Hi, we've got a rental firm that hires kit out to growers by the day, and they want a crop-spraying drone, the battery multirotor kind, 150 a year. Their customers are farmers, not pilots, so it will get landed hard, plugged in wrong and slid into a pickup. It carries 15 litres, but rate it for 20 kg because some liquid feeds are heavy. It should hover for ten minutes with the tank kept full, and spray out a whole tank on one charge. They want about a 5 m swath from 2 m up, at 6 to 12 litres a hectare, at whatever speed between 5 and 9 m/s suits.

It runs on packs they already own: six-cell, 22.2 V, 22 Ah, 205 x 90 x 66 mm, 2.4 kg each. Nobody should be able to connect one backwards or short it. Ready to fly with an empty tank, it stays under 25 kg, so two people can lift it. For transport it goes into a bay 1.6 m square and 0.8 m high, propellers on, packed by hand without tools. It has to take a flat landing at 1 m/s with 20 kg aboard and not bend. If a motor quits with a full tank, there must be enough lift left to come down. Depot staff should be able to change a motor without opening the body. Expect pesticide and fertiliser mist, dust and wet grass.

Build cost should stay under €7,000 without the packs. The maker is a metalworking job shop. They can't work carbon laminate, and there are only a few thousand euros for tooling.

# The design

**What has to be lifted and landed**

1. I budget 21 kg dry with packs. With 20 kg aboard that is 41 kg, or 402 N. With 15 L of water it is 36 kg, or 353 N. The landing and the rotors at full thrust size the structure.

**Lift that survives a dead motor**

2. There are ten equal rotors with 600 mm propellers, each giving 73 N at 4,900 rpm. Total thrust over weight is 730/402 = 1.8. If one stops, its opposite is throttled back. Opposite rotors turn opposite ways, so balance is kept, and eight give 584 N, 1.45 times the heaviest weight. Six larger rotors with the same total would keep four, 487 N, only 1.2 times.
3. At 140 rpm/V a motor gives 0.068 N m/A, so 21 A continuous gives 1.4 N m and 34 A gives 2.3 N m. The propeller needs 1.3 N m to hover with 20 kg and 2.3 N m at full thrust. It is driven directly, with no gearbox.

**A boom that also flies**

4. Ten separate arms would need ten hinges. Six arms do it: four short ones with a rotor at 700 mm, and two long side arms with rotors at 500, 800 and 1,425 mm. The side arms and the two rear arms double as the spray boom. Six nozzles sit about 0.28, 0.88 and 1.38 m either side of the centre line.
5. The inner rotor hangs under its arm, because its disc overlaps the middle one's. Their propeller planes are 164 mm apart. The overlap costs some thrust, which I accept for a shorter arm.

**Getting 3.4 m into a 1.6 m bay**

6. Arms fold down. Folded upright, a short arm would put its motor at 430 + 450 = 880 mm, above the 800 mm limit. Hanging straight down, its mount would reach 505 mm below a pivot that is only 430 mm up. So each arm locks at 50° for stowing, and the aircraft still stands on its legs. A 90° stop serves for crating, with propellers off.
7. A straight side arm at 50° would reach nearly 900 mm below its pivot, so it needs a second fold at 712 mm. This turns 150° about an upright pin. One ball-lock pin, pulled by hand, locks it both open and closed.

**Root hinges without slop or jamming**

8. Three rotors at full thrust load a side arm's hinge with 73 × (0.25 + 0.55 + 1.175) = 144 N m. Lift closes the socket's flange against two 6 mm cheeks, so the lock carries no flight load. At a lever of about 20 mm the pin sees 7.2 kN, or 129 MPa in double shear at 5.96 mm.
9. The lock is a parallel 9 mm bar with 0.15 mm play at each flank. A wedge would take up that play but could jam. The spring gives 4.8 N shut and 8.4 N drawn. A parked side arm pinches the bar, so a hand must lift the arm before it unlocks. That is a nuisance, and also a safeguard.
10. Side arm tubes are 30 × 1.5 mm in 7075-T6. At the socket's mouth the moment is 132 N m on 912 mm³, or 145 MPa. Short arms see 29 N m, so a 1 mm wall gives 45 MPa.

**A flat body that opens from above**

11. Two 2 mm plates stand 40 mm apart with the cheeks between them. The hinge moment becomes 144/0.042 = 3.4 kN in each plate. Laser-cut 7075 replaces the laminate that the maker can't work, and needs no tooling, as a moulded tub would. A 210 mm opening under the hatch reaches the electronics.

**Packs that can't be crossed**

12. Two packs run in series at 44.4 V. In parallel, 4.9 kW would draw 221 A instead of 110 A, with four times the heat in the board and the rotors' supply leads.
13. Each pack's plug holds two shrouded contacts of opposite gender, 22 mm apart. The middle sockets are 42 mm apart and the outer ones 86 mm, so a plug enters only the left or the right pair, one way round. A 200 A fuse sits in the series link. Alone, it could blow on a short in one motor's branch and stop all ten rotors, so each branch has its own 30 A fuse on the board. That carries 11 A in hover and 30 A for seconds at full thrust, and opens before a 12 AWG lead burns. The 200 A fuse takes roughly (200/30)² = 44 times the energy to melt, so a short costs one rotor only.

**Legs for a bad landing**

14. For 10.25 kg a leg at 1 m/s, with a leg stiffness estimated at 78 N/mm, the force is 101 + √(101² + 78,000 × 10.25) ≈ 1,000 N. At 162 mm reach on 460 mm³ (18 × 3 mm tube) this is about 350 MPa. 6061-T6 yields near 276 MPa and would bend. 7075-T6 yields near 500 MPa. Its knee has a 100 mm radius, which limits the outer stretch to 9%. 7075-T6 can break at about that, so the tube is bent soft, and a heat treater then hardens it to T6.

**Tank and spray line**

15. The tank is rotationally moulded HDPE, 3 mm thick. Its cast mould fits the tooling money better than a blow mould. It sits in a tube cradle on rubber sleeves, under foam pads. Outlet ports level with the sump floor let it drain.
16. Six size 01 tips pass 1.37 to 2.37 L/min at 1 to 3 bar. The bought pump gives 3.5 L/min. At a 5 m swath, 6 L/ha needs 7.6 m/s and 12 L/ha needs 6.6 m/s.

**Making**

- Plates, walls and lids: laser-cut aluminium, anodised.
- Cheeks, sockets, fold halves, mounts and clamps: milled, with pockets open to the cutter.
- Arms, cradle tubes and mast: sawn stock tube; cross holes drilled in a jig where needed.
- Motor bases, bells, shafts and hubs: turned, with fits that must run true cut in one holding. Shafts and hinge pins are hardened and ground.
- Legs: one bend each, made soft, then hardened.
- Bought: stators, magnet rings, bearings, propellers, speed controllers, pump, nozzles, fittings and control modules.

**Assembly and service**

1. Build cradle and legs, hang the pump and hoses, and drop the tank in.
2. Build each root hinge on the bench and screw it to the bottom plate with the leg sockets.
3. Lacquer the soldered board on the bench, with its sockets masked. Fit the board, main leads and modules; set the deck on the legs; close walls and top plate.
4. Build the arms with motors and nozzles, push them into their sockets, bolt and clamp.
5. Plug in through the opening, then fit hatch, packs and propellers and, last, plug in the packs: with power on, a motor could start under the fitter's hands. The packs are unplugged whenever propellers go on or come off, and whenever arms are folded or opened.

Leads run mostly inside the tubes, with a loop in the body for each root fold and a coil in the inner arm for the mid fold. Hoses are tied outside, where they can be seen and changed. Middle and inner motors unplug at bullets tied to the tube. Tip motors lift off with their mount's lid.

**Check against the brief**

- 15 L: drawn at about 15.6 L up to the filler, 13.8 in the body and 1.8 in the sump. Shrinkage and wall thickness could use up that 4%, so the mould's allowance must be settled with the moulder and the first tank measured.
- 20 kg payload: thrust ratio 1.8 on paper; the overlap loss is to be tested.
- Ten minutes' hover: 4.9 kW × 0.17 h = 833 of 977 Wh; to be flown. With 20 kg aboard it is shorter, about 10.2 × (36/41)^1.5 = 8.4 min. Is that enough for the buyer? Ten would take bigger packs than the ones they own.
- A tank a charge: 6.3 to 11 min of spraying, at most about 70% of the packs by estimate; to be tested.
- 6 to 12 L/ha: met by calculation. 5 m swath: to be tested.
- Pack size: met, two packs of 205 × 90 × 66 mm lie side by side on the hatch, 4 mm apart. Safe plugging: met, once this plug is fitted to the leads of the packs they own.
- Under 25 kg: 21 kg estimated; to be weighed.
- Bay: met, about 1.4 m square and 0.66 m high with blades turned as stowed. No tools needed.
- Landing at 1 m/s: the legs hold, at about 350 MPa against a yield near 500; the whole frame is to be drop-tested.
- Motor out with a full tank: lift met, 584 N against 353 N with water or 402 N with 20 kg of feed. Hover torque rises by 10/8, to about 1.44 or 1.6 N m, above the 1.4 N m continuous rating, so it must land at once with either. Control is to be tested.
- Motor change with the body shut: met.
- Mist, dust and wet grass: missed. The hinge corners are open and spray can reach the motor bearings, so it must not be hosed down. Those bearings are sealed but of plain steel, and stainless ones must replace them. The board is lacquered against the damp that gets in, but its plugs aren't sealed. Rubber boots must close those corners yet let a hand draw the lock knobs; a shape that follows the whole 90° fold has to be worked out. The speed controllers inside then get less air, so their heat is to be tested.
- €7,000 and the tooling money: not costed. The parts must be priced and the tank mould quoted before release. Laser-cut sheet, stock tube, a single tank mould and one motor design used ten times serve it.
- Another trade-off: the branch fuses are soldered in, so a blown one sends the board to the workshop.
- Deep discharge: open. Only the flight controller guards the packs against it, and it can't disconnect one that is left plugged in. A pack run too low can catch fire on charge, so the handbook must allow only balance chargers that refuse a pack with any cell under 3 V. Do the buyer's chargers do that? If not, they must be replaced.

**Open points**

The model below lacks the hinge boots and the stainless motor bearings, and that holds up its release.

design.py (build123d, millimetres) builds the pieces and their assembly, and ends with product, the parts list, where each made piece names the folder of its shop programs. Part 1 of 4:

FILE: design.py
"""J-15L crop sprayer: six folding arms, ten rotors, a 15 litre tank and six nozzles. The tail faces -y."""

import functools
import math
from collections import defaultdict

from build123d import *


# Screws
CLEAR = {3: 3.4, 4: 4.5, 5: 5.5}
TAP_DRILL = {3: 2.5, 4: 3.3}
TAP_DEPTH, TAP_RUN_OUT = 8, 2  # blind M3 holes
SLIT, EAR_W = 1.5, 12  # split clamps: the saw cut, and the width over both ears
SEAT_PLAY, BOND_GAP = 0.1, 0.2  # stock tube is within 0.1 of its size: a split seat and a bonded one
SAW_D = 50  # a slit that stops ends in the saw's arc

# Centre frame
DECK_Z, DECK_GAP, SHEET, THICK_SHEET = 420, 40, 2, 3
ROOF_Z = DECK_Z + DECK_GAP + SHEET
FRAME_CORNER = [(218, 56), (228, 50), (238, 26)]  # half a corner of the plates: along the arm, across it
OPENING_D = 210  # under the hatch
WALL_R, WALL_L, TAB_AT, TAB_L, TAB_SLOT = 210, 160, 50, 20, 2.3
POST_D, HATCH_POST_R, EDGE_POST_R = 6, 127, 203
HATCH_D, HATCH_LIFT = 270, 3
HATCH_Z = ROOF_Z + HATCH_LIFT
SEAL_D, SEAL_T = 244, 4  # closed-cell foam under the hatch and its strap slots, squeezed by a quarter
DECK_TIE_R, DECK_TIES = 200, (35, 65)  # the side arms' hoses are tied under the deck, along its rear edges
GROMMET_HOLE, DECK_GROMMET, ROOF_GROMMET = 12, (20, 182), (24, 165)

# Arms: r runs along an arm from the aircraft's centre
ARMS = {"right": 0, "front right": 60, "front left": 120, "left": 180, "rear left": 240, "rear right": 300}
RISE = 4  # dihedral
TUBE_D, LONG_WALL, SHORT_WALL = 30, 1.5, 1  # walls
PIVOT_R, PIVOT_Z, PIVOT_DROP = 250, 430, 10
SHORT_R, INNER_R, FOLD_R, MID_R, TIP_R = 700, 500, 712, 800, 1425
SLEEVE_D, SLEEVE_FLATS, SLEEVE_BLEND = 37, 35, 5.5
EAR_SCREW, EAR_END = 24, 28.5  # from the tube's axis
LEAD_HOLE_D, INNER_LEAD_R, MID_LEAD_R = 10, 420, 878  # the inner hole lies in the tube's side, where lift bends it least

# Root hinge, from its pivot
PIN_D, PIN_PLAY, PIN_HEAD_D, PIN_HEAD_H = 6, 0.04, 10, 2
CLIP_GROOVE, CLIP_T, PIN_END, PIN_SEAT_D, PIN_SEAT_L = 5, 0.7, 2.5, 6.03, 5
HINGE_W, CHEEK_T, CHEEK_BACK, CHEEK_STEP, NOSE_R, NOSE_H = 38, 6, -76, -12, 9, 25
CHEEK_SCREWS, LEAD_IN = (-18, -44, -70), 0.3
CHEEK_WINDOWS = [(-57, 21, 16, 9), (-31, -2, 16, 7), (-31, 21, 16, 9)]  # middle, length, height
CHEEK_EYES, CHEEK_EYE_D, NOSE_PAD_L, NOSE_STEP = [(0, 11), (-12, 0)], 4, 9, 1.5
LOCK_NOSE, LOCK_BACK, LOCK_TOP, LOCK_T, LOCK_EDGE = -22, -46, 12, 9, 0.5
LOCK_TRAVEL, LOCK_SLOT, LUG_L, LUG_PLAY, KNOB_X = 9, 6, 14, 0.1, -26
LOCK_PLAY = 0.15  # between the bar and each flank of the tongue: with its arm lifted, the bar is free
BRIDGE_L, BRIDGE_LOW, BRIDGE_DOWEL, BRIDGE_SCREW, DOWEL_D, DOWEL_L = 14, -6, (-62, -2), (-64.5, 7.5), 4, 36
KNOB_D, KNOB_L, KNOB_WAIST, KNOB_BORE, KNOB_SEAT = 11, 11, 9, 6, 6
TONGUE_W, TONGUE_WAY, TONGUE_WAY_H, TONGUE_TOP, TONGUE_LOW = 25.8, 16, 26, 24, -6.5
INDEX_R, INDEX_W, INDEX_TAPER, NOTCH_FLOOR, NOTCH_BLEND, ROOT_TRIM = 28, 22, (-4, -8), -18.5, 3.2, 1.5  # the tongue's notched rim, narrowed where it passes the deck
DECK_NOTCH_W = INDEX_W + 1.4
FLANGE_D, FLANGE_T, SOCKET_FLOOR, SOCKET_END = 42, 3, 15, 55
SOCKET_BOLT, SOCKET_SCREWS, SOCKET_SLIT_END = 38, (30, 47), 38
FLUTE_X, FLUTE_L, FLUTE_W, FLUTE_DEPTH, FLUTE_ANGLE = 31, 24, 5, 1.2, 45  # four recesses round the sleeve
SPRING_D, SPRING_WIRE, SPRING_COILS, SPRING_FREE = 6, 0.6, 18, 38  # 0.4 N/mm: 4.8 N locked, 8.4 N drawn
SPRING_Z, SPRING_SEAT_D, SPRING_IN_LOCK, SPRING_IN_BRIDGE = 7.5, 6.5, 12, 5
SPRING_L = SPRING_IN_LOCK + LOCK_TRAVEL + SPRING_IN_BRIDGE
STOW_FOLD, ROOT_FOLD = 50, 90  # the bar locks at both: stowed, the aircraft stands on its legs; right down, with the propellers off, it lies in its crate
BLADE_SKEW = 20  # a short arm folds with its blades so far off square, away from the nearest leg

# Mid fold, from its joint face
MID_FOLD, FOLD_PIN_L = 150, 47
KNUCKLE_Y, KNUCKLE_R, KNUCKLE_L, KNUCKLE_ROOT, KNUCKLE_BLEND = 23, 6.5, 20, 13.5, 3.2
FORK_GAP, FORK_DEPTH, RELIEF_DEPTH, FOLD_PLAY, FORK_SINK, TONGUE_SINK = 22, 13, 10, 0.1, 0.5, 1
FOLD_L, FOLD_FLOOR, FOLD_WAY_D, FOLD_WAY_R = 44, 15, 22, 2
FOLD_RIVET, RIVET_D, RIVET_HOLE = 34, 3.2, 3.3  # blind rivets leave the tube's bore to the leads
WRAP_D, WRAP_ENDS, COIL_START, COIL_R, COIL_PITCH, COIL_TURNS = 14, (-72, 48), 432, 11, 60, 3  # the leads' spiral wrap, and their slack in the inner arm

# Tip mount, from the motor's axis
MOUNT_W, MOUNT_H, MOUNT_WALL, MOUNT_END, MOUNT_KINK, MOUNT_THROAT, NECK_END = 58, 32, 2.5, 55, -32, -79, -125
MOUNT_SCREWS = [(x, side * y) for x, y in ((50, 24), (-42, 21.5)) for side in (-1, 1)]
NECK_FLOOR, NECK_WAY_D, NECK_BOLT, NECK_SCREWS, NECK_SLIT_END = -83, 24, -108, (-100, -117), -108
PANEL_X, PANEL_L, PANEL_H, PANEL_DEPTH, MOUNT_CORNER = 13, 74, 20, 1, 4.5
DRAIN_W, DRAIN_H, GUSSET_T, GUSSET_H = 22, 6, 2, 14
FLOOR_DRAIN_X, FLOOR_DRAIN_D = -73, 6  # at the floor's inboard end, which lies lowest with the arm open
LEAD_SLOT_X, LEAD_SLOT_L, LEAD_SLOT_W = 34, 26, 9
TIP_NOZZLE, NOZZLE_DROP = (-46, 50), 10

# Tube clamps and what they carry
CLAMP_T, CLAMP_RIM, CLAMP_SCREW_OUT, CLAMP_EAR, CLAMP_GAP, CLAMP_BLEND = 7, 4, 5, 8, 1, 3.2
MOTOR_CLAMPS, MOTOR_PLATE_L, MOTOR_PLATE_W = 34, 78, 50
NOZZLE_CLAMPS, MID_NOZZLE_R = (862, 894), 885  # under the tube, the folded nozzle passes 15 from the front leg
SADDLE_H = TUBE_D / 2 + CLAMP_RIM
CLAMP_SCREW = TUBE_D / 2 + CLAMP_SCREW_OUT
JOINT_D, JOINT_L, JOINT_X = 11, 18, 48.5  # the sleeve over a clamped motor's bullets, tied to the tube
JOINT_Z = (TUBE_D + JOINT_D) / 2
FLAT_LEAD_Z, LEAD_LOOP_Z = SADDLE_H + 2.5, 34  # its lead lies on the saddle, 5 under the bell's rim; the mid motor's loop lies outboard of the tie

# Motor, from its foot
FOOT_D, FOOT_T, FOOT_HUB_D, FOOT_HUB_T, MOTOR_PCD = 66, 4, 50, 7, 40
FOOT_WINDOW_D, FOOT_WINDOW_R, FOOT_NOTCH_W, FOOT_NOTCH_R = 12, 24.5, 10, 17
STATOR_D, STATOR_BORE, STATOR_Z, STATOR_H, STATOR_SLOTS, STATOR_SHOULDER = 62, 30, 13, 18, 24, 33
LEAD_R, LEAD_Z = 25, 3.2  # where the phase lead leaves the stator
BEARING_D, BEARING_W, BEARING_RACE, BEARING_LAND, LOW_BEARING_Z = 22, 6, 13.8, 19.5, 3  # 6900-2RS
BEARING_SEAT = BEARING_D + 0.02  # H7: the outer rings slide in, on retaining compound
HIGH_BEARING_Z = STATOR_Z + STATOR_H - BEARING_W
RING_D, RING_Z, RING_H, MAGNETS, AIR_GAP = 69, 12, 20, 28, 0.3
BELL_D, BELL_Z, BELL_CEILING, BELL_TOP, BELL_EDGE, BELL_BOSS_D, BELL_BOSS_Z = 72, 7, 37.5, 40, 2, 36, 44
VENTS, VENT_R, VENT_W, VENT_L = 12, 28, 6, 11
BELL_GROOVES, BELL_GROOVE_W, BELL_GROOVE_DEPTH = range(14, 30, 3), 1.5, 0.3
SHAFT_D, SHAFT_COLLAR_D, SHAFT_END, SHAFT_TOP, SHAFT_GROOVE_D, CIRCLIP_T = 10, 13, 0.8, 62, 9.6, 1
HUB_D, HUB_H, HUB_EDGE, PROP_HUB_H, PROP_PCD = 28, 12, 0.3, 8, 20
CAP_D, CAP_T, CAP_EDGE = 30, 3, 1
PROP_Z = BELL_BOSS_Z + HUB_H + PROP_HUB_H / 2
PROP_D, PROP_PITCH = 600, 200
BLADE = [(12, 20, 7), (30, 24, 6.5), (55, 42, 5.5), (85, 52, 5), (130, 50, 4.2), (190, 40, 3.2), (250, 28, 2.2), (285, 19, 1.5), (PROP_D / 2, 9, 1)]  # radius, chord, thickness

# Legs and cradle
LEG_D, LEG_WALL, LEG_AT, LEG_SPLAY, LEG_REACH, SHOE_D = 18, 3, 150, 55, 162, 22  # in 7075, the wall springs back from a firm landing with 20 kg aboard
LEG_BEND_R = 100  # 7075 tube needs a gentle knee: it is bent soft, then hardened to T6
LEG_TOP = DECK_Z - SHEET
LEG_KNEE = SHOE_D / 2 + LEG_REACH / math.tan(math.radians(LEG_SPLAY))
COLLAR_D, COLLAR_EAR_SCREW, COLLAR_EAR_END = 25, 16.5, 20.5
LEG_SOCKET_H, LEG_FLANGE_T, LEG_SCREWS, LEG_CLAMP_Z = 28, 6, [(6, -19), (22, 0), (6, 19)], -20
LEG_BOLT_Z = -11  # keeps the leg from twisting or drawing out
CRADLE_Z, CRADLE_WALL, CORNER_H, CORNER_FACE, SPIGOT_D, SPIGOT_L, SPIGOT_SCREW, EDGE_BREAK = 228, 1.5, 26, 13, 14.8, 20, 24, 0.2
SLEEVE_AT, SLEEVE_L, RUBBER_T, RUBBER_BORE = 95, 30, 2, 17.4  # rubber under the tank

# Tank
TANK_HALF, TANK_LONG, TANK_WIDE, TANK_TOP, TANK_EDGE, TANK_WALL = 139.5, 160, 173, 412, 15, 3
TANK_Z = CRADLE_Z + LEG_D / 2 + RUBBER_T
TANK_STEP, TANK_BLEND, END_SHOULDER, SIDE_SHOULDER, BULGE_HALF, BULGE_TOP = 3, 6, 60, 45, 137, 402
SEAM_Z, SEAM_W, SEAM_H = 354, 1.2, 0.4  # where the mould parts
SUMP_R, SUMP_Z, SUMP_FLAT = 130, 165, 44
FILLER_Y, FILLER_W, FILLER_Z, FILLER_H, FILLER_D, FILLER_NECK = -245, 54, 347, 32, 38, 22
FILLER_HOLE, FILLER_BORE, FILLER_PITCH, FILLER_FLANGE_D, FILLER_FLANGE, FILLER_RELIEF = 32, 28, 3, 42, 2, 5
FILLER_CAP_D, FILLER_CAP_H, FILLER_CAP_DEPTH = 46, 22, 19
OUTLET_HOLE, OUTLET_D, OUTLET_FLANGE, OUTLET_RISE = 30, 40, 3, 27
WELL_D, WELL_TOP, DRAIN_PORT_D = 20, 13, 8  # the ports' sills are level with the sump's floor
O_RING_CORD, O_RING_SEAT_D, O_RING_SEAT = 2, 25.4, 1.6  # for a 20 x 2 ring
STRAINER_THREAD, STRAINER_PITCH, STRAINER_FLATS, STRAINER_HEX, GAUZE_D, BARB_L = 12, 1.75, 30, 5, 17, 16
BARB_Z = SUMP_Z - OUTLET_FLANGE - STRAINER_HEX
TANK_PAD_Y, TANK_PAD_L, TANK_PAD_W, TANK_PAD_T = 70, 150, 30, 8  # foam that presses the tank into its cradle

# Pump, under the front cradle tube
PUMP_D, PUMP_END, PUMP_FACE, PUMP_HEAD_L, PUMP_PORT, PUMP_FOOT_T = 56, 78, -32, 40, 33, 8
PUMP_FEET = [(x, y) for x in (-14, 50) for y in (-36, 36)]
PUMP_CLAMPS, PUMP_HEAD_SCREWS, PUMP_HEAD_SEAT = (0, 36), [(y, z) for y in (-17, 17) for z in (-17, 17)], 34
PUMP_VENTS, PUMP_SEAMS = (-10, -20, -30, -40), (-7, -31)  # round the motor, from its sides; along the head, from the motor
PUMP_PLATE_Z = CRADLE_Z - LEG_D / 2 - CLAMP_RIM - THICK_SHEET
PUMP_Z = PUMP_PLATE_Z - PUMP_FOOT_T - PUMP_D / 2
PUMP_PORT_X = PUMP_FACE - PUMP_HEAD_L / 2
PORT_D, PORT_PITCH, PORT_L = 13.16, 1.337, 7  # G1/4

# Hoses and nozzles
HOSE_D, SUCTION_D, FITTING_WALL, FITTING_REACH, COLLAR_L = 8, 12, 3.5, 21, 3
FITTING_R = HOSE_D / 2 + FITTING_WALL
SUCTION_BEND_R = 50
SUCTION_LOOP_Z = BARB_Z - BARB_L - SUCTION_BEND_R
METER_Y, METER_REACH, SPLIT_Y, REAR_TEE = 35, 34, -35, (108, -169, 208)
NOZZLE_HEAD_Z, NOZZLE_HEAD_D, NOZZLE_VALVE_Z, NOZZLE_CAP_Z, NOZZLE_CAP_H, NOZZLE_L, NOZZLE_INLET = -16, 31, -50, -75, 25, 106, 26
NOZZLE_HEAD_W, UNION_L, CONE_WINGS, FAN_WINGS = 22, 30, 34, 19
TIE_W, TIE_T = 3.6, 1.2
LEG_TIES, PUMP_LEAD_TIE, MAST_TIE = (275, 345), 112, 590
REAR_ARM_TIES, INNER_ARM_TIES, OUTER_ARM_TIES, CROSS_HOSE_TIE = (335, 545), (325, 605), (995, 1255), 58

# Supply and controls
VOLTS, ROTOR_AMPS, PUMP_AMPS, CONTROL_AMPS = 44.4, 30, 1.4, 0.2  # drawn from the packs at full thrust
PACK_L, PACK_W, PACK_H, PACK_X, PACK_EDGE = 205, 90, 66, 47, 5
PACK_Z = HATCH_Z + SHEET + RUBBER_T
STRAP_Y, STRAP_W, STRAP_T = 50, 20, 1.2
BULLETS_X, BULLETS_Y, BULLET_D, BULLET_UP, BULLET_DOWN, BULLET_PLUG_H = (-43, -21, 21, 43), -160, 15, 16, 13, 30
BULLET_PIN, BULLET_TUBE, BULLET_SHROUD, BULLET_NOSE, BULLET_SET_BACK, BULLET_NECK = 8, 10, 13, 14, 3, 12  # as AS150
BULLET_PITCH, BULLET_WEB = BULLETS_X[1] - BULLETS_X[0], (8, 16)  # a web, so thick and high, makes one plug of a pack's two poles
BULLET_EYES, BULLET_EYE_D = [(-22, 0), (0, -5), (0, 5), (22, 0)], 2  # round each pair of sockets
STRIP_L, STRIP_W, STRIP_LIFT = 132, 26, 35  # carries the sockets, so that the top plate drops over them
STRIP_POSTS = [(x, BULLETS_Y) for x in (-60, 0, 60)]
AUX_AT, AUX_UP, AUX_SCREWS, GLAND_AT, GLAND_D, GLAND_H = (149, -60), 4, 25, (104, -106), 12, 21
XT_W, XT_H, XT_L, XT_PLUG_L, XT_PITCH, XT_HOLE = 16, 8, 16, 14, 7.2, 2.7  # XT60
BOARD_W, BOARD_L, BOARD_T, BOARD_CORNER, BOARD_HOLE, BOARD_LIFT, TRAY_LIFT = 120, 130, 2, 5, 3.2, 6, 12
BOARD_SCREWS = [(x, y) for x in (-34, 34) for y in (-34, 34)]
BRANCH_FUSE_D, BRANCH_FUSE_L, BRANCH_FUSE_LIFT, BRANCH_FUSE_PITCH, BRANCH_FUSE_HOLE = 6.3, 32, 0.5, 35, 1.5  # pitch and holes are for its leads
BRANCH_FUSES = [(x, y) for x in (-25, 25) for y in range(-12, 25, 9)]  # one for each motor, under the tray
BOARD_Z = DECK_Z + BOARD_LIFT
TRAY_Z = BOARD_Z + BOARD_T + TRAY_LIFT
PACK_PADS, WIRE_HOLE, MAIN_LEAD_D = [(-28, -52), (-10, -24), (10, -24), (28, -52)], 6, 8  # for 6 AWG
SIDE_MOUTH, END_MOUTH, SHORT_OUTLET_X, AUX_OUTLET_X = BOARD_W / 2 + 2, BOARD_L / 2 + 2, 46, 12
AUX_OUTLET_Y, DRIVER_Y, TIP_OUTLET_Y = -40, 13, 40  # 10 or more between neighbouring plugs
OUTLETS = {  # mouth and direction of each socket on the board
    "right": (SIDE_MOUTH, TIP_OUTLET_Y, 0), "right mid": (SIDE_MOUTH, DRIVER_Y, 0), "right inner": (SIDE_MOUTH, -DRIVER_Y, 0),
    "left": (-SIDE_MOUTH, TIP_OUTLET_Y, 180), "left mid": (-SIDE_MOUTH, -DRIVER_Y, 180), "left inner": (-SIDE_MOUTH, DRIVER_Y, 180),
    "front right": (SHORT_OUTLET_X, END_MOUTH, 90), "front left": (-SHORT_OUTLET_X, END_MOUTH, 90),
    "rear left": (-SHORT_OUTLET_X, -END_MOUTH, 270), "rear right": (SHORT_OUTLET_X, -END_MOUTH, 270),
    "pump": (AUX_OUTLET_X, END_MOUTH, 90), "controls": (SIDE_MOUTH, AUX_OUTLET_Y, 0), "tap": (-SIDE_MOUTH, AUX_OUTLET_Y, 180),
}
ESC, ESC_IN_FRAME, ESC_IN_MOUNT = (60, 28, 14), (126, 43), -5  # on the deck, their motor ends face the opening
MR_W, MOTOR_SOCKET_AT, TRAY_L = 20, (56, 18), 80  # MR60; the sockets lie along the sides of the controller's tray
CONTROLLER, FOAM_T = (42, 60, 14), 3
MODULE, PUMP_DRIVER_AT = (44, 28, 14), (20, 140)
POWER_MODULE_AT, RECEIVER_AT, DATA_UNIT_AT = (125, -101), (-125, -101), (-125, 101)
FUSE_HOLDER, FUSE_Y, SENSOR, SENSOR_Y = (18, 52, 20), -93, (22, 12, 24), -80
LAMP_W, LAMP_T, LAMP_BOOT, LAMP_HOLE_X, AERIAL_X, AERIAL_L, AERIAL_LEAN = 27, 8, 3, -24, -35, 180, 14
MAST_Y, MAST_D, MAST_WALL, MAST_SEAT, MAST_BOSS_D, MAST_FOOT_D, MAST_FOOT_T, MAST_FOOT_H, MAST_PCD = 165, 6, 1, 16, 10, 28, 6, 22, 20
ANTENNA_Z, ANTENNA_D, ANTENNA_H, ANTENNA_SEAT_D, ANTENNA_SEAT_T = 643, 55, 11, 30, 2

UP, DOWN = (Align.CENTER, Align.CENTER, Align.MIN), (Align.CENTER, Align.CENTER, Align.MAX)
X, Y, Z = Vector(1, 0, 0), Vector(0, 1, 0), Vector(0, 0, 1)


def facing(at, way):
    """A place whose z points that way."""
    return Plane(at, z_dir=way).location


def turned(point, angle):
    c, s = math.cos(math.radians(angle)), math.sin(math.radians(angle))
    return (point[0] * c - point[1] * s, point[0] * s + point[1] * c)


def ring_of(radius, count, start=0):
    return [turned((radius, 0), start + 360 * k / count) for k in range(count)]


def bore(d, depth):
    Cylinder(d / 2, depth, align=DOWN, mode=Mode.SUBTRACT)


def tapped(d):
    bore(d, TAP_DEPTH)
    bore(TAP_DRILL[d], TAP_DEPTH + TAP_RUN_OUT)


def tube_seat(d, depth, lead_in=0.4):
    CounterSinkHole(d / 2, d / 2 + lead_in, depth, 90)


def clamp_screw_hole():
    """Across both ears of a split clamp: clear in the near one, M3 in the far one."""
    bore(3, EAR_W)
    bore(CLEAR[3], EAR_W / 2)


def lathe(profile):
    """A solid of revolution about z through (radius, z) corners."""
    with BuildPart() as part:
        with BuildSketch(Plane.XZ):
            Polygon(*profile, align=None)
        revolve(axis=Axis.Z)
    return part.part


def wrap(circles):
    """The outline drawn taut round (x, y, radius) circles, which are listed anticlockwise."""
    with BuildSketch() as outline:
        corners = []
        for (ax, ay, ar), (bx, by, br) in zip(circles, circles[1:] + circles[:1]):
            out = math.atan2(by - ay, bx - ax) - math.acos((ar - br) / math.hypot(bx - ax, by - ay))
            corners.append([(x + r * math.cos(out), y + r * math.sin(out)) for x, y, r in ((ax, ay, ar), (bx, by, br))])
        with BuildLine():
            for (start, end), (onward, _) in zip(corners, corners[1:] + corners[:1]):
                Line(start, end)
                TangentArc(end, onward, tangent=Vector(end) - Vector(start))
        make_face()
    return outline.sketch


# ---------------------------------------------------------------- centre frame

LEGS = [(LEG_AT, LEG_AT, 225), (-LEG_AT, LEG_AT, 315), (-LEG_AT, -LEG_AT, 45), (LEG_AT, -LEG_AT, 135)]  # and the way each socket's flange points
CHEEK_Y = (HINGE_W - CHEEK_T) / 2
CHEEK_HOLES = [turned((PIVOT_R + x, y), angle) for angle in ARMS.values() for y in (-CHEEK_Y, CHEEK_Y) for x in CHEEK_SCREWS]
HATCH_POSTS, EDGE_POSTS = ring_of(HATCH_POST_R, 6, 30), ring_of(EDGE_POST_R, 6, 30)
LEG_HOLES = [(x + u, y + v) for x, y, angle in LEGS for u, v in (turned(hole, angle) for hole in LEG_SCREWS)]
MAST_HOLES = ring_of(MAST_PCD / 2, 3, 90)
AUX_HOLES = [(AUX_AT[0] + side * AUX_SCREWS / 2, AUX_AT[1]) for side in (-1, 1)]
DECK_TIE_PLACES = {k: [Rot(0, 0, k * 60 - 90) * Pos(DECK_TIE_R, k * along) for along in DECK_TIES] for k in (-1, 1)}  # left and right; the hose runs along y


def deck_outline():
    """What both frame plates share: the hexagon with its hinge ears, the screw holes and the walls' slots."""
    corner = [(r, -w) for r, w in FRAME_CORNER] + FRAME_CORNER[::-1]
    with BuildSketch() as deck:
        Polygon(*[turned(point, angle) for angle in ARMS.values() for point in corner], align=None)
        fillet(deck.vertices(), 4)
        with Locations(*CHEEK_HOLES, *HATCH_POSTS, *EDGE_POSTS):
            Circle(CLEAR[3] / 2, mode=Mode.SUBTRACT)
        with PolarLocations(WALL_R, 6, 30):
            with Locations((0, -TAB_AT), (0, TAB_AT)):
                SlotCenterToCenter(TAB_L, TAB_SLOT, rotation=90, mode=Mode.SUBTRACT)
    return deck.sketch


def make_bottom_plate():
    with BuildPart() as plate:
        extrude(deck_outline(), SHEET)
        with Locations(*[(x, y, SHEET) for x, y in LEG_HOLES + BOARD_SCREWS + STRIP_POSTS]):
            bore(CLEAR[3], SHEET)
        with BuildSketch():
            with Locations(*DECK_TIE_PLACES[-1], *DECK_TIE_PLACES[1]):
                with GridLocations(HOSE_D + TAB_SLOT, 1, 2, 1):
                    SlotCenterToCenter(TIE_W, TAB_SLOT, rotation=90)
        extrude(amount=SHEET, mode=Mode.SUBTRACT)
        with BuildSketch():
            with PolarLocations(PIVOT_R, len(ARMS)):
                RectangleRounded(2 * INDEX_R, DECK_NOTCH_W, 1.5)  # for the hinges' tongues
        extrude(amount=SHEET, mode=Mode.SUBTRACT)
        with Locations((*DECK_GROMMET, SHEET)):
            bore(GROMMET_HOLE, SHEET)
    return plate.part


def make_top_plate():
    with BuildPart() as plate:
        extrude(deck_outline(), SHEET)
        with BuildSketch():
            Circle(OPENING_D / 2)
            with Locations(*[(x, BULLETS_Y) for x in BULLETS_X]):
                Circle(BULLET_D / 2 + 0.5)
            with Locations(*[(side * sum(BULLETS_X[2:]) / 2 + x, BULLETS_Y + y) for side in (-1, 1) for x, y in BULLET_EYES]):
                Circle(BULLET_EYE_D / 2)
            with Locations(*[(x, MAST_Y + y) for x, y in MAST_HOLES], *AUX_HOLES):
                Circle(CLEAR[3] / 2)
            with Locations(GLAND_AT):
                Circle(GLAND_D / 2 + 0.1)
            with Locations(ROOF_GROMMET):
                Circle(GROMMET_HOLE / 2)
            with Locations(AUX_AT):
                RectangleRounded(XT_W + 0.3, XT_H + 0.3, 1.2)
        extrude(amount=SHEET, mode=Mode.SUBTRACT)
    return plate.part


def make_hatch():
    with BuildPart() as hatch:
        with BuildSketch():
            Circle(HATCH_D / 2)
            with Locations(*HATCH_POSTS):
                Circle(CLEAR[3] / 2, mode=Mode.SUBTRACT)
            with GridLocations(2 * PACK_X + PACK_W + STRAP_T, 2 * STRAP_Y, 2, 2):
                SlotCenterToCenter(STRAP_W, 3, rotation=90, mode=Mode.SUBTRACT)
            with Locations((0, -STRAP_Y), (0, STRAP_Y)):
                SlotCenterToCenter(STRAP_W, 6, rotation=90, mode=Mode.SUBTRACT)
        extrude(amount=SHEET)
    return hatch.part


def make_hatch_seal():
    with BuildPart() as seal:
        Cylinder(SEAL_D / 2, SEAL_T, align=UP)
    return seal.part


def make_socket_strip():
    with BuildPart() as strip:
        with BuildSketch():
            with Locations((0, BULLETS_Y)):
                RectangleRounded(STRIP_L, STRIP_W, 6)
            with Locations(*[(x, BULLETS_Y) for x in BULLETS_X]):
                Circle(BULLET_NECK / 2 + 0.1, mode=Mode.SUBTRACT)
            with Locations(*STRIP_POSTS):
                Circle(CLEAR[3] / 2, mode=Mode.SUBTRACT)
        extrude(amount=SHEET)
    return strip.part


def make_side_wall():
    with BuildPart() as wall:
        with BuildSketch():
            Rectangle(WALL_L, DECK_GAP)
            with Locations((-TAB_AT, 0), (TAB_AT, 0)):
                Rectangle(TAB_L, DECK_GAP + 2 * SHEET)
                with GridLocations(TAB_L + TAB_SLOT, DECK_GAP, 2, 2):
                    Circle(TAB_SLOT / 2, mode=Mode.SUBTRACT)  # relieves the tab's corners
        extrude(amount=SHEET)
    return wall.part


def make_lamp_wall():
    with BuildPart() as wall:
        add(make_side_wall())
        with Locations((LAMP_HOLE_X, 0, SHEET)):
            bore(8, SHEET)
        with Locations((AERIAL_X, 0, SHEET)):
            bore(6.5, SHEET)  # SMA bulkhead
    return wall.part


def make_controller_tray():
    with BuildPart() as tray:
        with BuildSketch():
            RectangleRounded(2 * MOTOR_SOCKET_AT[0], TRAY_L, 6)
            with Locations(*BOARD_SCREWS):
                Circle(CLEAR[3] / 2, mode=Mode.SUBTRACT)
        extrude(amount=SHEET)
    return tray.part


def outlet_pins(name):
    """Minus and plus of a socket on the board."""
    x, y, angle = OUTLETS[name]
    return [(x + u, y + v) for u, v in (turned((2 - XT_L, side * XT_PITCH / 2), angle) for side in (-1, 1))]


def make_distribution_board():
    with BuildPart() as board:
        with BuildSketch() as outline:
            Rectangle(BOARD_W, BOARD_L)
            chamfer(outline.vertices(), BOARD_CORNER)
            with Locations(*BOARD_SCREWS):
                Circle(BOARD_HOLE / 2, mode=Mode.SUBTRACT)
            with Locations(*PACK_PADS):
                Circle(WIRE_HOLE / 2, mode=Mode.SUBTRACT)
            with Locations(*[pin for name in OUTLETS for pin in outlet_pins(name)]):
                Circle(XT_HOLE / 2, mode=Mode.SUBTRACT)
            with Locations(*[(x + side * BRANCH_FUSE_PITCH / 2, y) for x, y in BRANCH_FUSES for side in (-1, 1)]):
                Circle(BRANCH_FUSE_HOLE / 2, mode=Mode.SUBTRACT)
        extrude(amount=BOARD_T)
    return board.part


def pad(length, width, thickness):
    with BuildPart() as sheet:
        with BuildSketch():
            RectangleRounded(length, width, 3)
        extrude(amount=thickness)
    return sheet.part


def make_grip_pad():
    return pad(60, 150, RUBBER_T)


def make_tank_pad():
    return pad(TANK_PAD_L, TANK_PAD_W, TANK_PAD_T)


def make_damping_pad():
    return pad(*CONTROLLER[:2], FOAM_T)


def boss_on_disc(top, root, d, thickness):
    """(radius, z) corners from the end of a mast's boss, down to its root, and round the disc."""
    r = MAST_BOSS_D / 2
    return [(r - 0.5, top), (r, top - 0.5), (r, root), (d / 2, thickness), (d / 2, 0)]


ANTENNA_SEAT_H = MAST_SEAT + 2 * ANTENNA_SEAT_T
MAST_FOOT_PROFILE = boss_on_disc(MAST_FOOT_H, MAST_FOOT_T, MAST_FOOT_D, MAST_FOOT_T)
ANTENNA_SEAT_PROFILE = boss_on_disc(ANTENNA_SEAT_H, 2 * ANTENNA_SEAT_T, ANTENNA_SEAT_D, ANTENNA_SEAT_T)


def make_mast_foot():
    with BuildPart() as foot:
        add(lathe([(0, MAST_FOOT_H), *MAST_FOOT_PROFILE, (0, 0)]))
        with Locations((0, 0, MAST_FOOT_H)):
            bore(MAST_D + BOND_GAP, MAST_SEAT)
        with Locations(*[(x, y, MAST_FOOT_T) for x, y in MAST_HOLES]):
            bore(3, MAST_FOOT_T)
    return foot.part


def make_antenna_seat():
    with BuildPart() as seat:
        add(lathe([(0, ANTENNA_SEAT_H), *ANTENNA_SEAT_PROFILE, (0, 0)]))
        with Locations((0, 0, ANTENNA_SEAT_H)):
            bore(MAST_D + BOND_GAP, MAST_SEAT)
    return seat.part


MAST_Z = ROOF_Z + MAST_FOOT_H - MAST_SEAT
MAST_L = ANTENNA_Z - 2 * ANTENNA_SEAT_T - MAST_Z


def make_mast():
    with BuildPart() as mast:
        with BuildSketch():
            Circle(MAST_D / 2)
            Circle(MAST_D / 2 - MAST_WALL, mode=Mode.SUBTRACT)
        extrude(amount=MAST_L)
    return mast.part


# ---------------------------------------------------------------- root hinge

CHEEK_LOW, CHEEK_HIGH = DECK_Z - PIVOT_Z, DECK_Z + DECK_GAP - PIVOT_Z
FORK_W, BRIDGE_FACE, LOCK_L = HINGE_W - 2 * CHEEK_T, LOCK_BACK - LOCK_TRAVEL, HINGE_W + 0.4
LUG_AT = (KNOB_X, LOCK_TOP - (LOCK_SLOT - LUG_PLAY) / 2)


def reamed(d, at, thickness):
    """Through a flat piece, with a lead-in at both faces."""
    with Locations(facing((*at, thickness), Z), facing((*at, 0), -Z)):
        tube_seat(d, thickness, LEAD_IN)


def make_hinge_cheek():
    """Lies flat: x along the arm and y up, from the pivot. Its nose stops the socket's flange both open and folded, and the slot's front end stops the lock bar."""
    pad_end, saddle_z = NOSE_R - NOSE_PAD_L, NOSE_H - NOSE_STEP
    nose = ((0, -NOSE_R), (NOSE_R, 0), (NOSE_R, NOSE_H), (pad_end, NOSE_H), (pad_end - 2, saddle_z), (CHEEK_STEP + 3, saddle_z))
    nose_low, nose_front, nose_top, step_top, step_foot, nose_back = (turned(p, RISE) for p in nose)
    heel = (nose_low[0] - (nose_low[1] - CHEEK_LOW) / math.tan(math.radians(RISE)), CHEEK_LOW)
    slot_l = LUG_L + LOCK_TRAVEL + 1
    with BuildPart() as cheek:
        with BuildSketch() as side:
            with BuildLine():
                Polyline(nose_front, nose_top, step_top, step_foot, nose_back, (CHEEK_STEP - 2, CHEEK_HIGH), (CHEEK_BACK, CHEEK_HIGH), (CHEEK_BACK, CHEEK_LOW), heel, nose_low)
                RadiusArc(nose_low, nose_front, -NOSE_R)
            make_face()
            fillet([side.vertices().sort_by_distance(corner)[0] for corner in (step_foot, nose_back)], 6)
            fillet([side.vertices().sort_by_distance(nose_top)[0], *side.vertices().group_by(Axis.X)[0]], 2)
            with Locations((LOCK_NOSE - slot_l / 2, LOCK_TOP - LOCK_SLOT / 2)):
                SlotOverall(slot_l, LOCK_SLOT, mode=Mode.SUBTRACT)
            for x, y, length, height in CHEEK_WINDOWS:
                with Locations((x, y)):
                    RectangleRounded(length, height, 3, mode=Mode.SUBTRACT)
            with Locations(*CHEEK_EYES):
                Circle(CHEEK_EYE_D / 2, mode=Mode.SUBTRACT)
            with Locations(BRIDGE_SCREW):
                Circle(CLEAR[3] / 2, mode=Mode.SUBTRACT)
        extrude(amount=CHEEK_T)
        reamed(PIN_D, (0, 0), CHEEK_T)
        reamed(DOWEL_D, BRIDGE_DOWEL, CHEEK_T)
        with Locations(*[facing((x, y, CHEEK_T / 2), way) for x in CHEEK_SCREWS for y, way in ((CHEEK_LOW, -Y), (CHEEK_HIGH, Y))]):
            tapped(3)
    return cheek.part


def make_hinge_bridge():
    """Lies flat, as the cheeks do. It sets their gap, and its dowel and the hinge pin line them up. It seats the lock's spring and stops the bar."""
    with BuildPart() as bridge:
        with BuildSketch():
            with Locations((BRIDGE_FACE, LOCK_TOP)):
                RectangleRounded(BRIDGE_L, LOCK_TOP - BRIDGE_LOW, 1.5, align=(Align.MAX, Align.MAX))
        extrude(amount=FORK_W)
        reamed(DOWEL_D, BRIDGE_DOWEL, FORK_W)
        with Locations(facing((*BRIDGE_SCREW, FORK_W), Z), facing((*BRIDGE_SCREW, 0), -Z)):
            tapped(3)
        with Locations(facing((BRIDGE_FACE, SPRING_Z, FORK_W / 2), X)):
            bore(SPRING_SEAT_D, SPRING_IN_BRIDGE)
    return bridge.part


def sleeve_section(ears):
    """Round an arm tube: flats for the cross bolt at both sides, and clamp ears below."""
    with BuildSketch() as section:
        Circle(SLEEVE_D / 2)
        Rectangle(SLEEVE_FLATS, SLEEVE_D + 1, mode=Mode.INTERSECT)
        if ears:
            Rectangle(EAR_W, EAR_END, align=(Align.CENTER, Align.MAX))
            fillet(section.vertices().group_by(Axis.Y)[1], SLEEVE_BLEND)
            fillet(section.vertices().group_by(Axis.Y)[0], 1.5)
    return section.sketch


SAW_AXIS = SAW_D / 2 + TUBE_D / 2 - 6  # the slitting saw's arbor, from the tube's axis


def slit_outline(end, mouth):
    """What the saw sweeps from a sleeve's mouth: x along the tube, the ears toward -y."""
    with BuildSketch() as sweep_of_saw:
        with Locations(((end + mouth) / 2, -SAW_AXIS)):
            SlotCenterToCenter(abs(mouth - end), SAW_D)
    return sweep_of_saw.sketch


def flank(z, fold):
    """Tip and root of the tongue's face that lies at that height beside the lock bar, with the arm folded so far."""
    return [turned(point, fold - RISE) for point in ((-math.sqrt(INDEX_R**2 - z**2), z), (NOTCH_FLOOR, z))]


def tongue_side():
    """x along the tube and y up, from the pivot. The lock bar lies over the tail when the arm is open, between tail and tooth when it is stowed, and under the tooth when it is right down."""
    under, over = LOCK_TOP - LOCK_T - LOCK_PLAY, LOCK_TOP + LOCK_PLAY
    tail_top, tail_low, tooth_top, tooth_low = flank(under, 0), flank(over, STOW_FOLD), flank(under, STOW_FOLD), flank(over, ROOT_FOLD)
    shoulder, crown, throat, root = flank(over, 0)[1], (-8, TONGUE_TOP), (0, TONGUE_LOW), (NOSE_R, TONGUE_LOW)
    in_flange = [(NOSE_R, TONGUE_LOW - 4), (NOSE_R + 1, TONGUE_LOW - 4), (NOSE_R + 1, TONGUE_TOP)]
    with BuildSketch() as side:
        with BuildLine():
            Polyline(*tooth_low, throat, root, *in_flange, crown, shoulder, *tail_top[::-1])
            RadiusArc(tail_top[0], tail_low[0], -INDEX_R)
            Polyline(*tail_low, *tooth_top[::-1])
            RadiusArc(tooth_top[0], tooth_low[0], -INDEX_R)
        make_face()
        tips, roots = zip(tail_top, tail_low, tooth_top, tooth_low)
        for corners, radius in ((tips, LOCK_EDGE), ((*roots, throat, root), NOTCH_BLEND), ((shoulder, crown), 5)):
            fillet([side.vertices().sort_by_distance(corner)[0] for corner in corners], radius)
    return side.sketch


def tongue_section():
    """Across both blades of the tongue, from the pivot. The leads pass between them."""
    half = [(INDEX_W / 2, -INDEX_R), (INDEX_W / 2, INDEX_TAPER[1]), (TONGUE_W / 2, INDEX_TAPER[0]), (TONGUE_W / 2, INDEX_R)]
    with BuildSketch() as blades:
        Polygon(*half, *[(-y, z) for y, z in half[::-1]], align=None)
        fillet(blades.vertices().group_by(Axis.Y)[1], SLEEVE_BLEND)
        Rectangle(TONGUE_WAY, 2 * INDEX_R, mode=Mode.SUBTRACT)
    return blades.sketch


def flange_section():
    with BuildSketch() as section:
        Circle(FLANGE_D / 2)
        Rectangle(EAR_W, EAR_END, align=(Align.CENTER, Align.MAX))
        fillet(section.vertices().group_by(Axis.Y)[1], SLEEVE_BLEND)
        fillet(section.vertices().group_by(Axis.Y)[0], 1.5)
    return section.sketch


def make_arm_socket():
    """x along the arm from the pivot, z from the tube's axis. The flanks that the lock bar meets are square to its load, so nothing wedges it."""
    pivot, flange = Pos(0, 0, -PIVOT_DROP), flange_section()
    with BuildPart() as socket:
        extrude(pivot * (Plane.XZ * tongue_side()), TONGUE_W / 2, both=True)
        extrude(pivot * (Plane.YZ * tongue_section()), 2 * INDEX_R, both=True, mode=Mode.INTERSECT)
        with BuildSketch(Plane.YZ.offset(NOSE_R - ROOT_TRIM)):  # the blend under the blades ends at the flange's rim
            Circle(FLANGE_D)
            add(flange, mode=Mode.SUBTRACT)
        extrude(amount=ROOT_TRIM + FLANGE_T, mode=Mode.SUBTRACT)
        extrude(Plane.YZ.offset(NOSE_R) * flange, FLANGE_T, dir=X)
        extrude(Plane.YZ.offset(NOSE_R + FLANGE_T) * sleeve_section(True), SOCKET_END - NOSE_R - FLANGE_T, dir=X)
        with BuildSketch(Plane.YZ.offset(NOSE_R)):
            RectangleRounded(TONGUE_WAY, TONGUE_WAY_H, SLEEVE_BLEND)
        extrude(amount=SOCKET_FLOOR - NOSE_R, mode=Mode.SUBTRACT)
        with Locations(facing((SOCKET_END, 0, 0), X)):
            tube_seat(TUBE_D + SEAT_PLAY, SOCKET_END - SOCKET_FLOOR)
        extrude(Plane.XZ * slit_outline(SOCKET_SLIT_END, SOCKET_END), SLIT / 2, both=True, mode=Mode.SUBTRACT)
        with Locations(facing((0, TONGUE_W / 2, -PIVOT_DROP), Y)):
            tube_seat(PIN_D, TONGUE_W, LEAD_IN)
        with BuildSketch(*[Plane(Rot(FLUTE_ANGLE + 90 * k, 0, 0) * Pos(FLUTE_X, 0, SLEEVE_D / 2)) for k in range(4)]):
            SlotOverall(FLUTE_L, FLUTE_W)
        extrude(amount=-FLUTE_DEPTH, mode=Mode.SUBTRACT)
        with Locations(facing((SOCKET_BOLT, SLEEVE_D / 2, 0), Y)):
            bore(CLEAR[3], SLEEVE_D)
        with Locations(*[facing((x, EAR_W / 2, -EAR_SCREW), Y) for x in SOCKET_SCREWS]):
            clamp_screw_hole()
    return socket.part


PIN_GROOVE_Z = -HINGE_W - 0.1
PIN_L = -PIN_GROOVE_Z + CLIP_T + 0.05 + PIN_END
PIN_R, PIN_GROOVE = (PIN_D - PIN_PLAY) / 2, (PIN_GROOVE_Z - CLIP_T - 0.05, PIN_GROOVE_Z)  # groove for a DIN 6799 clip
PIN_SEAT = [(PIN_R, -PIN_SEAT_L - 0.3), (PIN_SEAT_D / 2, -PIN_SEAT_L), (PIN_SEAT_D / 2, 0), (PIN_HEAD_D / 2, 0)]


def make_hinge_pin():
    """The seat under its head is pressed into the first eye, and keeps it from turning."""
    head, (low, high) = PIN_HEAD_D / 2, PIN_GROOVE
    groove = [(PIN_R, low), (CLIP_GROOVE / 2, low), (CLIP_GROOVE / 2, high), (PIN_R, high)]
    return lathe([(0, -PIN_L), (PIN_R - 0.5, -PIN_L), (PIN_R, 0.5 - PIN_L), *groove, *PIN_SEAT, (head, PIN_HEAD_H - 0.5), (head - 0.5, PIN_HEAD_H), (0, PIN_HEAD_H)])


def make_lock_bar():
    """x along the arm and z up, from the pivot. A parallel bolt, whose lugs stop at the ends of the cheeks' slots; its length between the cheeks keeps it from cocking.
    A side arm's weight pinches it with 700 N, so it can't be drawn until a hand carries the arm (17 N at the tip); then it takes 8.4 N."""
    with BuildPart() as bar:
        with BuildSketch(Plane.XZ):
            with Locations((LOCK_NOSE, LOCK_TOP)):
                RectangleRounded(LOCK_NOSE - LOCK_BACK, LOCK_T, LOCK_EDGE, align=(Align.MAX, Align.MAX))
        extrude(amount=TONGUE_W / 2, both=True)
        with BuildSketch(Plane.XZ):
            with Locations((LOCK_NOSE - LUG_L / 2, LUG_AT[1])):
                SlotOverall(LUG_L, LOCK_SLOT - LUG_PLAY)
        extrude(amount=LOCK_L / 2, both=True)
        with Locations(*[facing((LUG_AT[0], side * LOCK_L / 2, LUG_AT[1]), Y * side) for side in (-1, 1)]):
            tapped(3)
        with Locations(facing((LOCK_BACK, 0, SPRING_Z), -X)):
            bore(SPRING_SEAT_D, SPRING_IN_LOCK)
    return bar.part


KNOB_PROFILE = [(KNOB_WAIST / 2, 0), (KNOB_WAIST / 2, KNOB_L - 5), (KNOB_D / 2, KNOB_L - 4), (KNOB_D / 2, KNOB_L - 0.5), (KNOB_D / 2 - 0.5, KNOB_L)]


def make_lock_knob():
    with BuildPart() as knob:
        add(lathe([(0, 0), *KNOB_PROFILE, (0, KNOB_L)]))
        with Locations((0, 0, KNOB_L)):
            bore(CLEAR[3], KNOB_L)
            bore(KNOB_BORE, KNOB_L - KNOB_SEAT)
    return knob.part


def make_lock_spring():
    with BuildPart() as spring:
        with BuildSketch():
            Circle(SPRING_D / 2)
            Circle(SPRING_D / 2 - SPRING_WIRE, mode=Mode.SUBTRACT)
        extrude(amount=SPRING_L)
    return spring.part


# ---------------------------------------------------------------- arms

ROOT_R = PIVOT_R + SOCKET_FLOOR
TUBES = {  # from r, to r, wall, holes: r, the side that they enter from, diameter, depth
    "short": (ROOT_R, SHORT_R + NECK_FLOOR, SHORT_WALL, [(PIVOT_R + SOCKET_BOLT, Y, CLEAR[3], TUBE_D), (SHORT_R + NECK_BOLT, Z, CLEAR[3], TUBE_D)]),
    "inner": (ROOT_R, FOLD_R - FOLD_FLOOR, LONG_WALL, [(PIVOT_R + SOCKET_BOLT, Y, CLEAR[3], TUBE_D), (INNER_LEAD_R, Y, LEAD_HOLE_D, TUBE_D / 2), (FOLD_R - FOLD_RIVET, Z, RIVET_HOLE, TUBE_D)]),
    "outer": (FOLD_R + FOLD_FLOOR, TIP_R + NECK_FLOOR, LONG_WALL, [(FOLD_R + FOLD_RIVET, Z, RIVET_HOLE, TUBE_D), (MID_LEAD_R, Z, LEAD_HOLE_D, TUBE_D / 2), (TIP_R + NECK_BOLT, Z, CLEAR[3], TUBE_D)]),
}
CRADLE_HALF = LEG_AT - CORNER_FACE
CRADLE_TUBE = (-CRADLE_HALF, CRADLE_HALF, CRADLE_WALL, [(side * (LEG_AT - SPIGOT_SCREW), Y, CLEAR[3], LEG_D / 2) for side in (-1, 1)])

def tube(d, start, end, wall, holes):
    with BuildPart() as length:
        with BuildSketch(Plane.YZ.offset(start)):
            Circle(d / 2)
            Circle(d / 2 - wall, mode=Mode.SUBTRACT)
        extrude(amount=end - start)
        for x, side, hole_d, depth in holes:
            with Locations(facing(X * x + side * d / 2, side)):
                bore(hole_d, depth)
    return length.part


def make_short_arm():
    return tube(TUBE_D, *TUBES["short"])


def make_inner_arm():
    return tube(TUBE_D, *TUBES["inner"])


def make_outer_arm():
    return tube(TUBE_D, *TUBES["outer"])


FLANK = math.radians(90 - MID_FOLD / 2)
STOW_X = KNUCKLE_L - KNUCKLE_R
STOW_Y = KNUCKLE_Y + STOW_X * math.tan(FLANK)
KNUCKLE_HOLES = {side: [(0, side * KNUCKLE_Y), (STOW_X, side * STOW_Y)] for side in (-1, 1)}  # tongue and fork


def make_fold_half():
    """A fork at +y and a tongue at -y, so that two of it mesh. Open, the joint faces meet where the first holes line up.
    Folded, the fork meets the slanted wall beside the other's tongue, and the same ball lock pin goes through the second holes."""
    wall = [(x, KNUCKLE_R / math.cos(FLANK) - KNUCKLE_Y - x * math.tan(FLANK)) for x in (RELIEF_DEPTH, FOLD_L)]
    tongue_top, tip = FORK_GAP / 2 - FOLD_PLAY, STOW_Y + KNUCKLE_R + 1
    with BuildPart() as half:
        with BuildSketch() as plan:
            Rectangle(KNUCKLE_L, 2 * STOW_Y, align=(Align.MIN, Align.CENTER))
            for holes in KNUCKLE_HOLES.values():
                add(wrap([(x, y, KNUCKLE_R) for x, y in holes]))
            fillet([plan.vertices().sort_by_distance((0, side * (KNUCKLE_Y - KNUCKLE_R)))[0] for side in (-1, 1)], KNUCKLE_BLEND)
        extrude(amount=HINGE_W / 2, both=True)
        extrude(Plane((KNUCKLE_L, 0, 0), x_dir=Z, z_dir=X) * sleeve_section(False), FOLD_L - KNUCKLE_L, dir=X)
        with BuildSketch(Plane.XZ.offset(-KNUCKLE_ROOT)):  # the fork's gap
            RectangleRounded(2 * FORK_DEPTH, FORK_GAP, KNUCKLE_BLEND)
        extrude(amount=-tip, mode=Mode.SUBTRACT)
        with Locations((0, SLEEVE_FLATS / 2, 0)):
            Box(FOLD_L, tip, FORK_GAP, align=(Align.MIN, Align.MIN, Align.CENTER), mode=Mode.SUBTRACT)
        with BuildSketch(mode=Mode.PRIVATE) as relief:  # room for the other fork
            Polygon((-RELIEF_DEPTH, -KNUCKLE_ROOT), (-RELIEF_DEPTH, -tip), (FOLD_L, -tip), *wall[::-1], (RELIEF_DEPTH, -KNUCKLE_ROOT), align=None)
            fillet(relief.vertices().sort_by_distance((RELIEF_DEPTH, -KNUCKLE_ROOT))[0], KNUCKLE_BLEND)
        for side in (-1, 1):
            extrude(Pos(0, 0, side * tongue_top) * relief.sketch, HINGE_W, dir=Z * side, mode=Mode.SUBTRACT)
        for side, top, sink in ((-1, tongue_top, TONGUE_SINK), (1, HINGE_W / 2, FORK_SINK)):
            with Locations(*[facing((x, y, k * top), Z * k) for x, y in KNUCKLE_HOLES[side] for k in (-1, 1)]):
                tube_seat(PIN_D, top, sink)
        with Locations(facing((FOLD_L, 0, 0), X)):
            tube_seat(TUBE_D + BOND_GAP, FOLD_L - FOLD_FLOOR)
            bore(FOLD_WAY_D, FOLD_L)
        fillet(half.faces().filter_by(Plane.YZ).sort_by(Axis.X)[0].inner_wires()[0].edges(), FOLD_WAY_R)  # the leads bend over this rim
        with Locations((FOLD_RIVET, 0, SLEEVE_D / 2)):
            bore(RIVET_HOLE, SLEEVE_D)
    return half.part


def mount_plan():
    half = [(MOUNT_THROAT, SLEEVE_D / 2), (MOUNT_KINK, MOUNT_W / 2), (MOUNT_END, MOUNT_W / 2)]
    with BuildSketch() as plan:
        Polygon(*[(x, -y) for x, y in half], *half[::-1], align=None)
        fillet(plan.vertices().group_by(Axis.X)[-1], 3)
    return plan.sketch


def make_tip_mount():
    """An open frame round the speed controller, with a split neck for the arm tube."""
    outside = mount_plan()
    with BuildPart() as mount:
        extrude(outside, MOUNT_H / 2, both=True)
        with BuildSketch() as room:
            add(outside)
            offset(amount=-MOUNT_WALL)
            with Locations(*MOUNT_SCREWS):
                Circle(4, mode=Mode.SUBTRACT)
            fillet(room.vertices(), MOUNT_CORNER)
        extrude(amount=MOUNT_H / 2, both=True, mode=Mode.SUBTRACT)
        with BuildSketch() as gusset:  # behind the ears
            add(outside)
            with Locations((MOUNT_THROAT, 0)):
                Rectangle(GUSSET_T, EAR_END, align=(Align.MIN, Align.MIN))
            fillet(gusset.vertices().sort_by_distance((MOUNT_THROAT + GUSSET_T, SLEEVE_D / 2))[0], SLEEVE_BLEND + 1)
            add(outside, mode=Mode.SUBTRACT)
        extrude(amount=GUSSET_H / 2, both=True)
        extrude(Plane((MOUNT_THROAT, 0, 0), x_dir=-Z, z_dir=-X) * sleeve_section(True), MOUNT_THROAT - NECK_END, dir=-X)
        with Locations(facing((NECK_END, 0, 0), -X)):
            tube_seat(TUBE_D + SEAT_PLAY, NECK_FLOOR - NECK_END)
            bore(NECK_WAY_D, MOUNT_THROAT + MOUNT_WALL - NECK_END + 1)
        extrude(mirror(slit_outline(NECK_SLIT_END, NECK_END), Plane.XZ, mode=Mode.PRIVATE), SLIT / 2, both=True, mode=Mode.SUBTRACT)
        for side in (-1, 1):
            with BuildSketch(Plane.XZ.offset(side * MOUNT_W / 2)):
                with Locations((PANEL_X, 0)):
                    RectangleRounded(PANEL_L, PANEL_H, MOUNT_CORNER)
            extrude(amount=-side * PANEL_DEPTH, mode=Mode.SUBTRACT)
        with Locations((MOUNT_END, 0, -MOUNT_H / 2)):
            Box(4 * MOUNT_WALL, DRAIN_W, 2 * DRAIN_H, mode=Mode.SUBTRACT)
        with Locations(*[facing((x, y, side * MOUNT_H / 2), Z * side) for x, y in MOUNT_SCREWS for side in (-1, 1)]):
            tapped(3)
        with Locations((NECK_BOLT, 0, SLEEVE_D / 2)):
            bore(CLEAR[3], SLEEVE_D)
        with Locations(*[(x, EAR_SCREW, EAR_W / 2) for x in NECK_SCREWS]):
            clamp_screw_hole()
    return mount.part


MOTOR_HOLES = ring_of(MOTOR_PCD / 2, 4, 45)


def motor_seat(thickness):
    """Four M4 on a 40 circle, and a hole under the shaft."""
    with Locations(*[(x, y, thickness) for x, y in MOTOR_HOLES]):
        bore(CLEAR[4], thickness)
    with Locations((0, 0, thickness)):
        bore(18, thickness)


def make_mount_lid():
    with BuildPart() as lid:
        extrude(mount_plan(), THICK_SHEET)
        motor_seat(THICK_SHEET)
        with BuildSketch():
            with Locations(*MOUNT_SCREWS):
                Circle(CLEAR[3] / 2)
            with Locations((LEAD_SLOT_X, 0)):
                SlotOverall(LEAD_SLOT_L, LEAD_SLOT_W)
        extrude(amount=THICK_SHEET, mode=Mode.SUBTRACT)
    return lid.part


def eared(outline, at, root):
    """An outline with a round-ended ear out to a nozzle's screw; the ear leaves it at y = root or nearer."""
    with BuildSketch() as plate:
        add(outline)
        with Locations((at[0], at[1] / 2)):
            SlotCenterToCenter(at[1], 18, rotation=90)
        fillet([v for v in plate.vertices() if abs(abs(v.X - at[0]) - 9) < 0.01 and 0 < v.Y <= root + 0.01], 3)
        with Locations(at):
            Circle(CLEAR[5] / 2, mode=Mode.SUBTRACT)
    return plate.sketch


def floor_plate(outline, thickness):
    with BuildPart() as floor:
        extrude(outline, thickness)
        with Locations(*[(x, y, thickness) for x, y in MOUNT_SCREWS]):
            bore(CLEAR[3], thickness)
        with Locations((FLOOR_DRAIN_X, 0, thickness)):
            bore(FLOOR_DRAIN_D, thickness)
    return floor.part


def make_mount_floor():
    return floor_plate(mount_plan(), SHEET)


def make_nozzle_floor():
    return floor_plate(eared(mount_plan(), TIP_NOZZLE, MOUNT_W / 2), THICK_SHEET)


def make_motor_plate():
    with BuildPart() as plate:
        with BuildSketch():
            RectangleRounded(MOTOR_PLATE_L, MOTOR_PLATE_W, 5)
            with GridLocations(2 * MOTOR_CLAMPS, 2 * CLAMP_SCREW, 2, 2):
                Circle(CLEAR[3] / 2, mode=Mode.SUBTRACT)
            with Locations((LEAD_SLOT_X, 0)):
                SlotOverall(LEAD_SLOT_L, LEAD_SLOT_W, mode=Mode.SUBTRACT)  # lets the lead down, away from the bell
        extrude(amount=THICK_SHEET)
        motor_seat(THICK_SHEET)
    return plate.part


NOZZLE_PLATE_R, NOZZLE_CLAMP_PITCH = sum(NOZZLE_CLAMPS) / 2, NOZZLE_CLAMPS[1] - NOZZLE_CLAMPS[0]


def make_nozzle_plate():
    with BuildPart() as plate:
        with BuildSketch():
            RectangleRounded(NOZZLE_CLAMP_PITCH + 18, MOTOR_PLATE_W, 2)
            with GridLocations(NOZZLE_CLAMP_PITCH, 2 * CLAMP_SCREW, 2, 2):
                Circle(CLEAR[3] / 2, mode=Mode.SUBTRACT)
            with Locations((MID_NOZZLE_R - NOZZLE_PLATE_R, 0)):
                Circle(CLEAR[5] / 2, mode=Mode.SUBTRACT)
        extrude(amount=THICK_SHEET)
    return plate.part


def saddle(d, hole):
    """The half of a tube clamp that carries a plate. Lies flat: the tube along z, the plate at +y."""
    screw, height = d / 2 + CLAMP_SCREW_OUT, d / 2 + CLAMP_RIM
    with BuildPart() as half:
        with BuildSketch() as side:
            with Locations((0, CLAMP_GAP / 2)):
                Rectangle(2 * (screw + CLAMP_RIM), height - CLAMP_GAP / 2, align=(Align.CENTER, Align.MIN))
            fillet(side.vertices(), 1)
            Circle(d / 2, mode=Mode.SUBTRACT)
        extrude(amount=CLAMP_T / 2, both=True)
        with Locations(*[facing((x, height, 0), Y) for x in (-screw, screw)]):
            bore(hole, height)
    return half.part


def clamp_cap(d, hole):
    """The other half, at -y."""
    screw = d / 2 + CLAMP_SCREW_OUT
    with BuildPart() as half:
        with BuildSketch() as side:
            Circle(d / 2 + CLAMP_RIM)
            RectangleRounded(2 * (screw + CLAMP_RIM), 2 * CLAMP_EAR + CLAMP_GAP, 1)
            fillet([v for v in side.vertices() if abs(math.hypot(v.X, v.Y) - d / 2 - CLAMP_RIM) < 0.01 and abs(v.Y) > CLAMP_EAR], CLAMP_BLEND)
            split(bisect_by=Plane.XZ.offset(CLAMP_GAP / 2))
            Circle(d / 2, mode=Mode.SUBTRACT)
        extrude(amount=CLAMP_T / 2, both=True)
        with Locations(*[facing((x, 0, 0), Y) for x in (-screw, screw)]):
            bore(hole, d)
    return half.part


def make_arm_saddle():
    return saddle(TUBE_D, CLEAR[3])


def make_arm_clamp_cap():
    return clamp_cap(TUBE_D, 3)


def make_pump_saddle():
    return saddle(LEG_D, 3)


def make_pump_clamp_cap():
    return clamp_cap(LEG_D, CLEAR[3])


# ---------------------------------------------------------------- motor

PROP_HOLES = ring_of(PROP_PCD / 2, 4, 45)
STATOR_TOP = STATOR_Z + STATOR_H
STATOR_SEAT = STATOR_BORE - 0.05  # bonded
BASE_PROFILE = [
    (STATOR_SEAT / 2 - 0.5, STATOR_TOP), (STATOR_SEAT / 2, STATOR_TOP - 0.5), (STATOR_SEAT / 2, STATOR_Z), (STATOR_SHOULDER / 2, STATOR_Z), (STATOR_SHOULDER / 2, FOOT_HUB_T),
    (FOOT_HUB_D / 2, FOOT_HUB_T), (FOOT_HUB_D / 2 + 3, FOOT_T), (FOOT_D / 2, FOOT_T), (FOOT_D / 2, 0.5), (FOOT_D / 2 - 0.5, 0),
]
BASE_BORE = [
    (BEARING_SEAT / 2 + 0.4, STATOR_TOP), (BEARING_SEAT / 2, STATOR_TOP - 0.4), (BEARING_SEAT / 2, HIGH_BEARING_Z), (BEARING_LAND / 2, HIGH_BEARING_Z),
    (BEARING_LAND / 2, LOW_BEARING_Z + BEARING_W), (BEARING_SEAT / 2, LOW_BEARING_Z + BEARING_W), (BEARING_SEAT / 2, 0.4), (BEARING_SEAT / 2 + 0.4, 0),
]
BELL_PROFILE = [
    (BELL_BOSS_D / 2 - 0.5, BELL_BOSS_Z), (BELL_BOSS_D / 2, BELL_BOSS_Z - 0.5), (BELL_BOSS_D / 2, BELL_TOP), (BELL_D / 2 - BELL_EDGE, BELL_TOP),
    (BELL_D / 2, BELL_TOP - BELL_EDGE), (BELL_D / 2, BELL_Z + 0.3), (BELL_D / 2 - 0.3, BELL_Z),
]
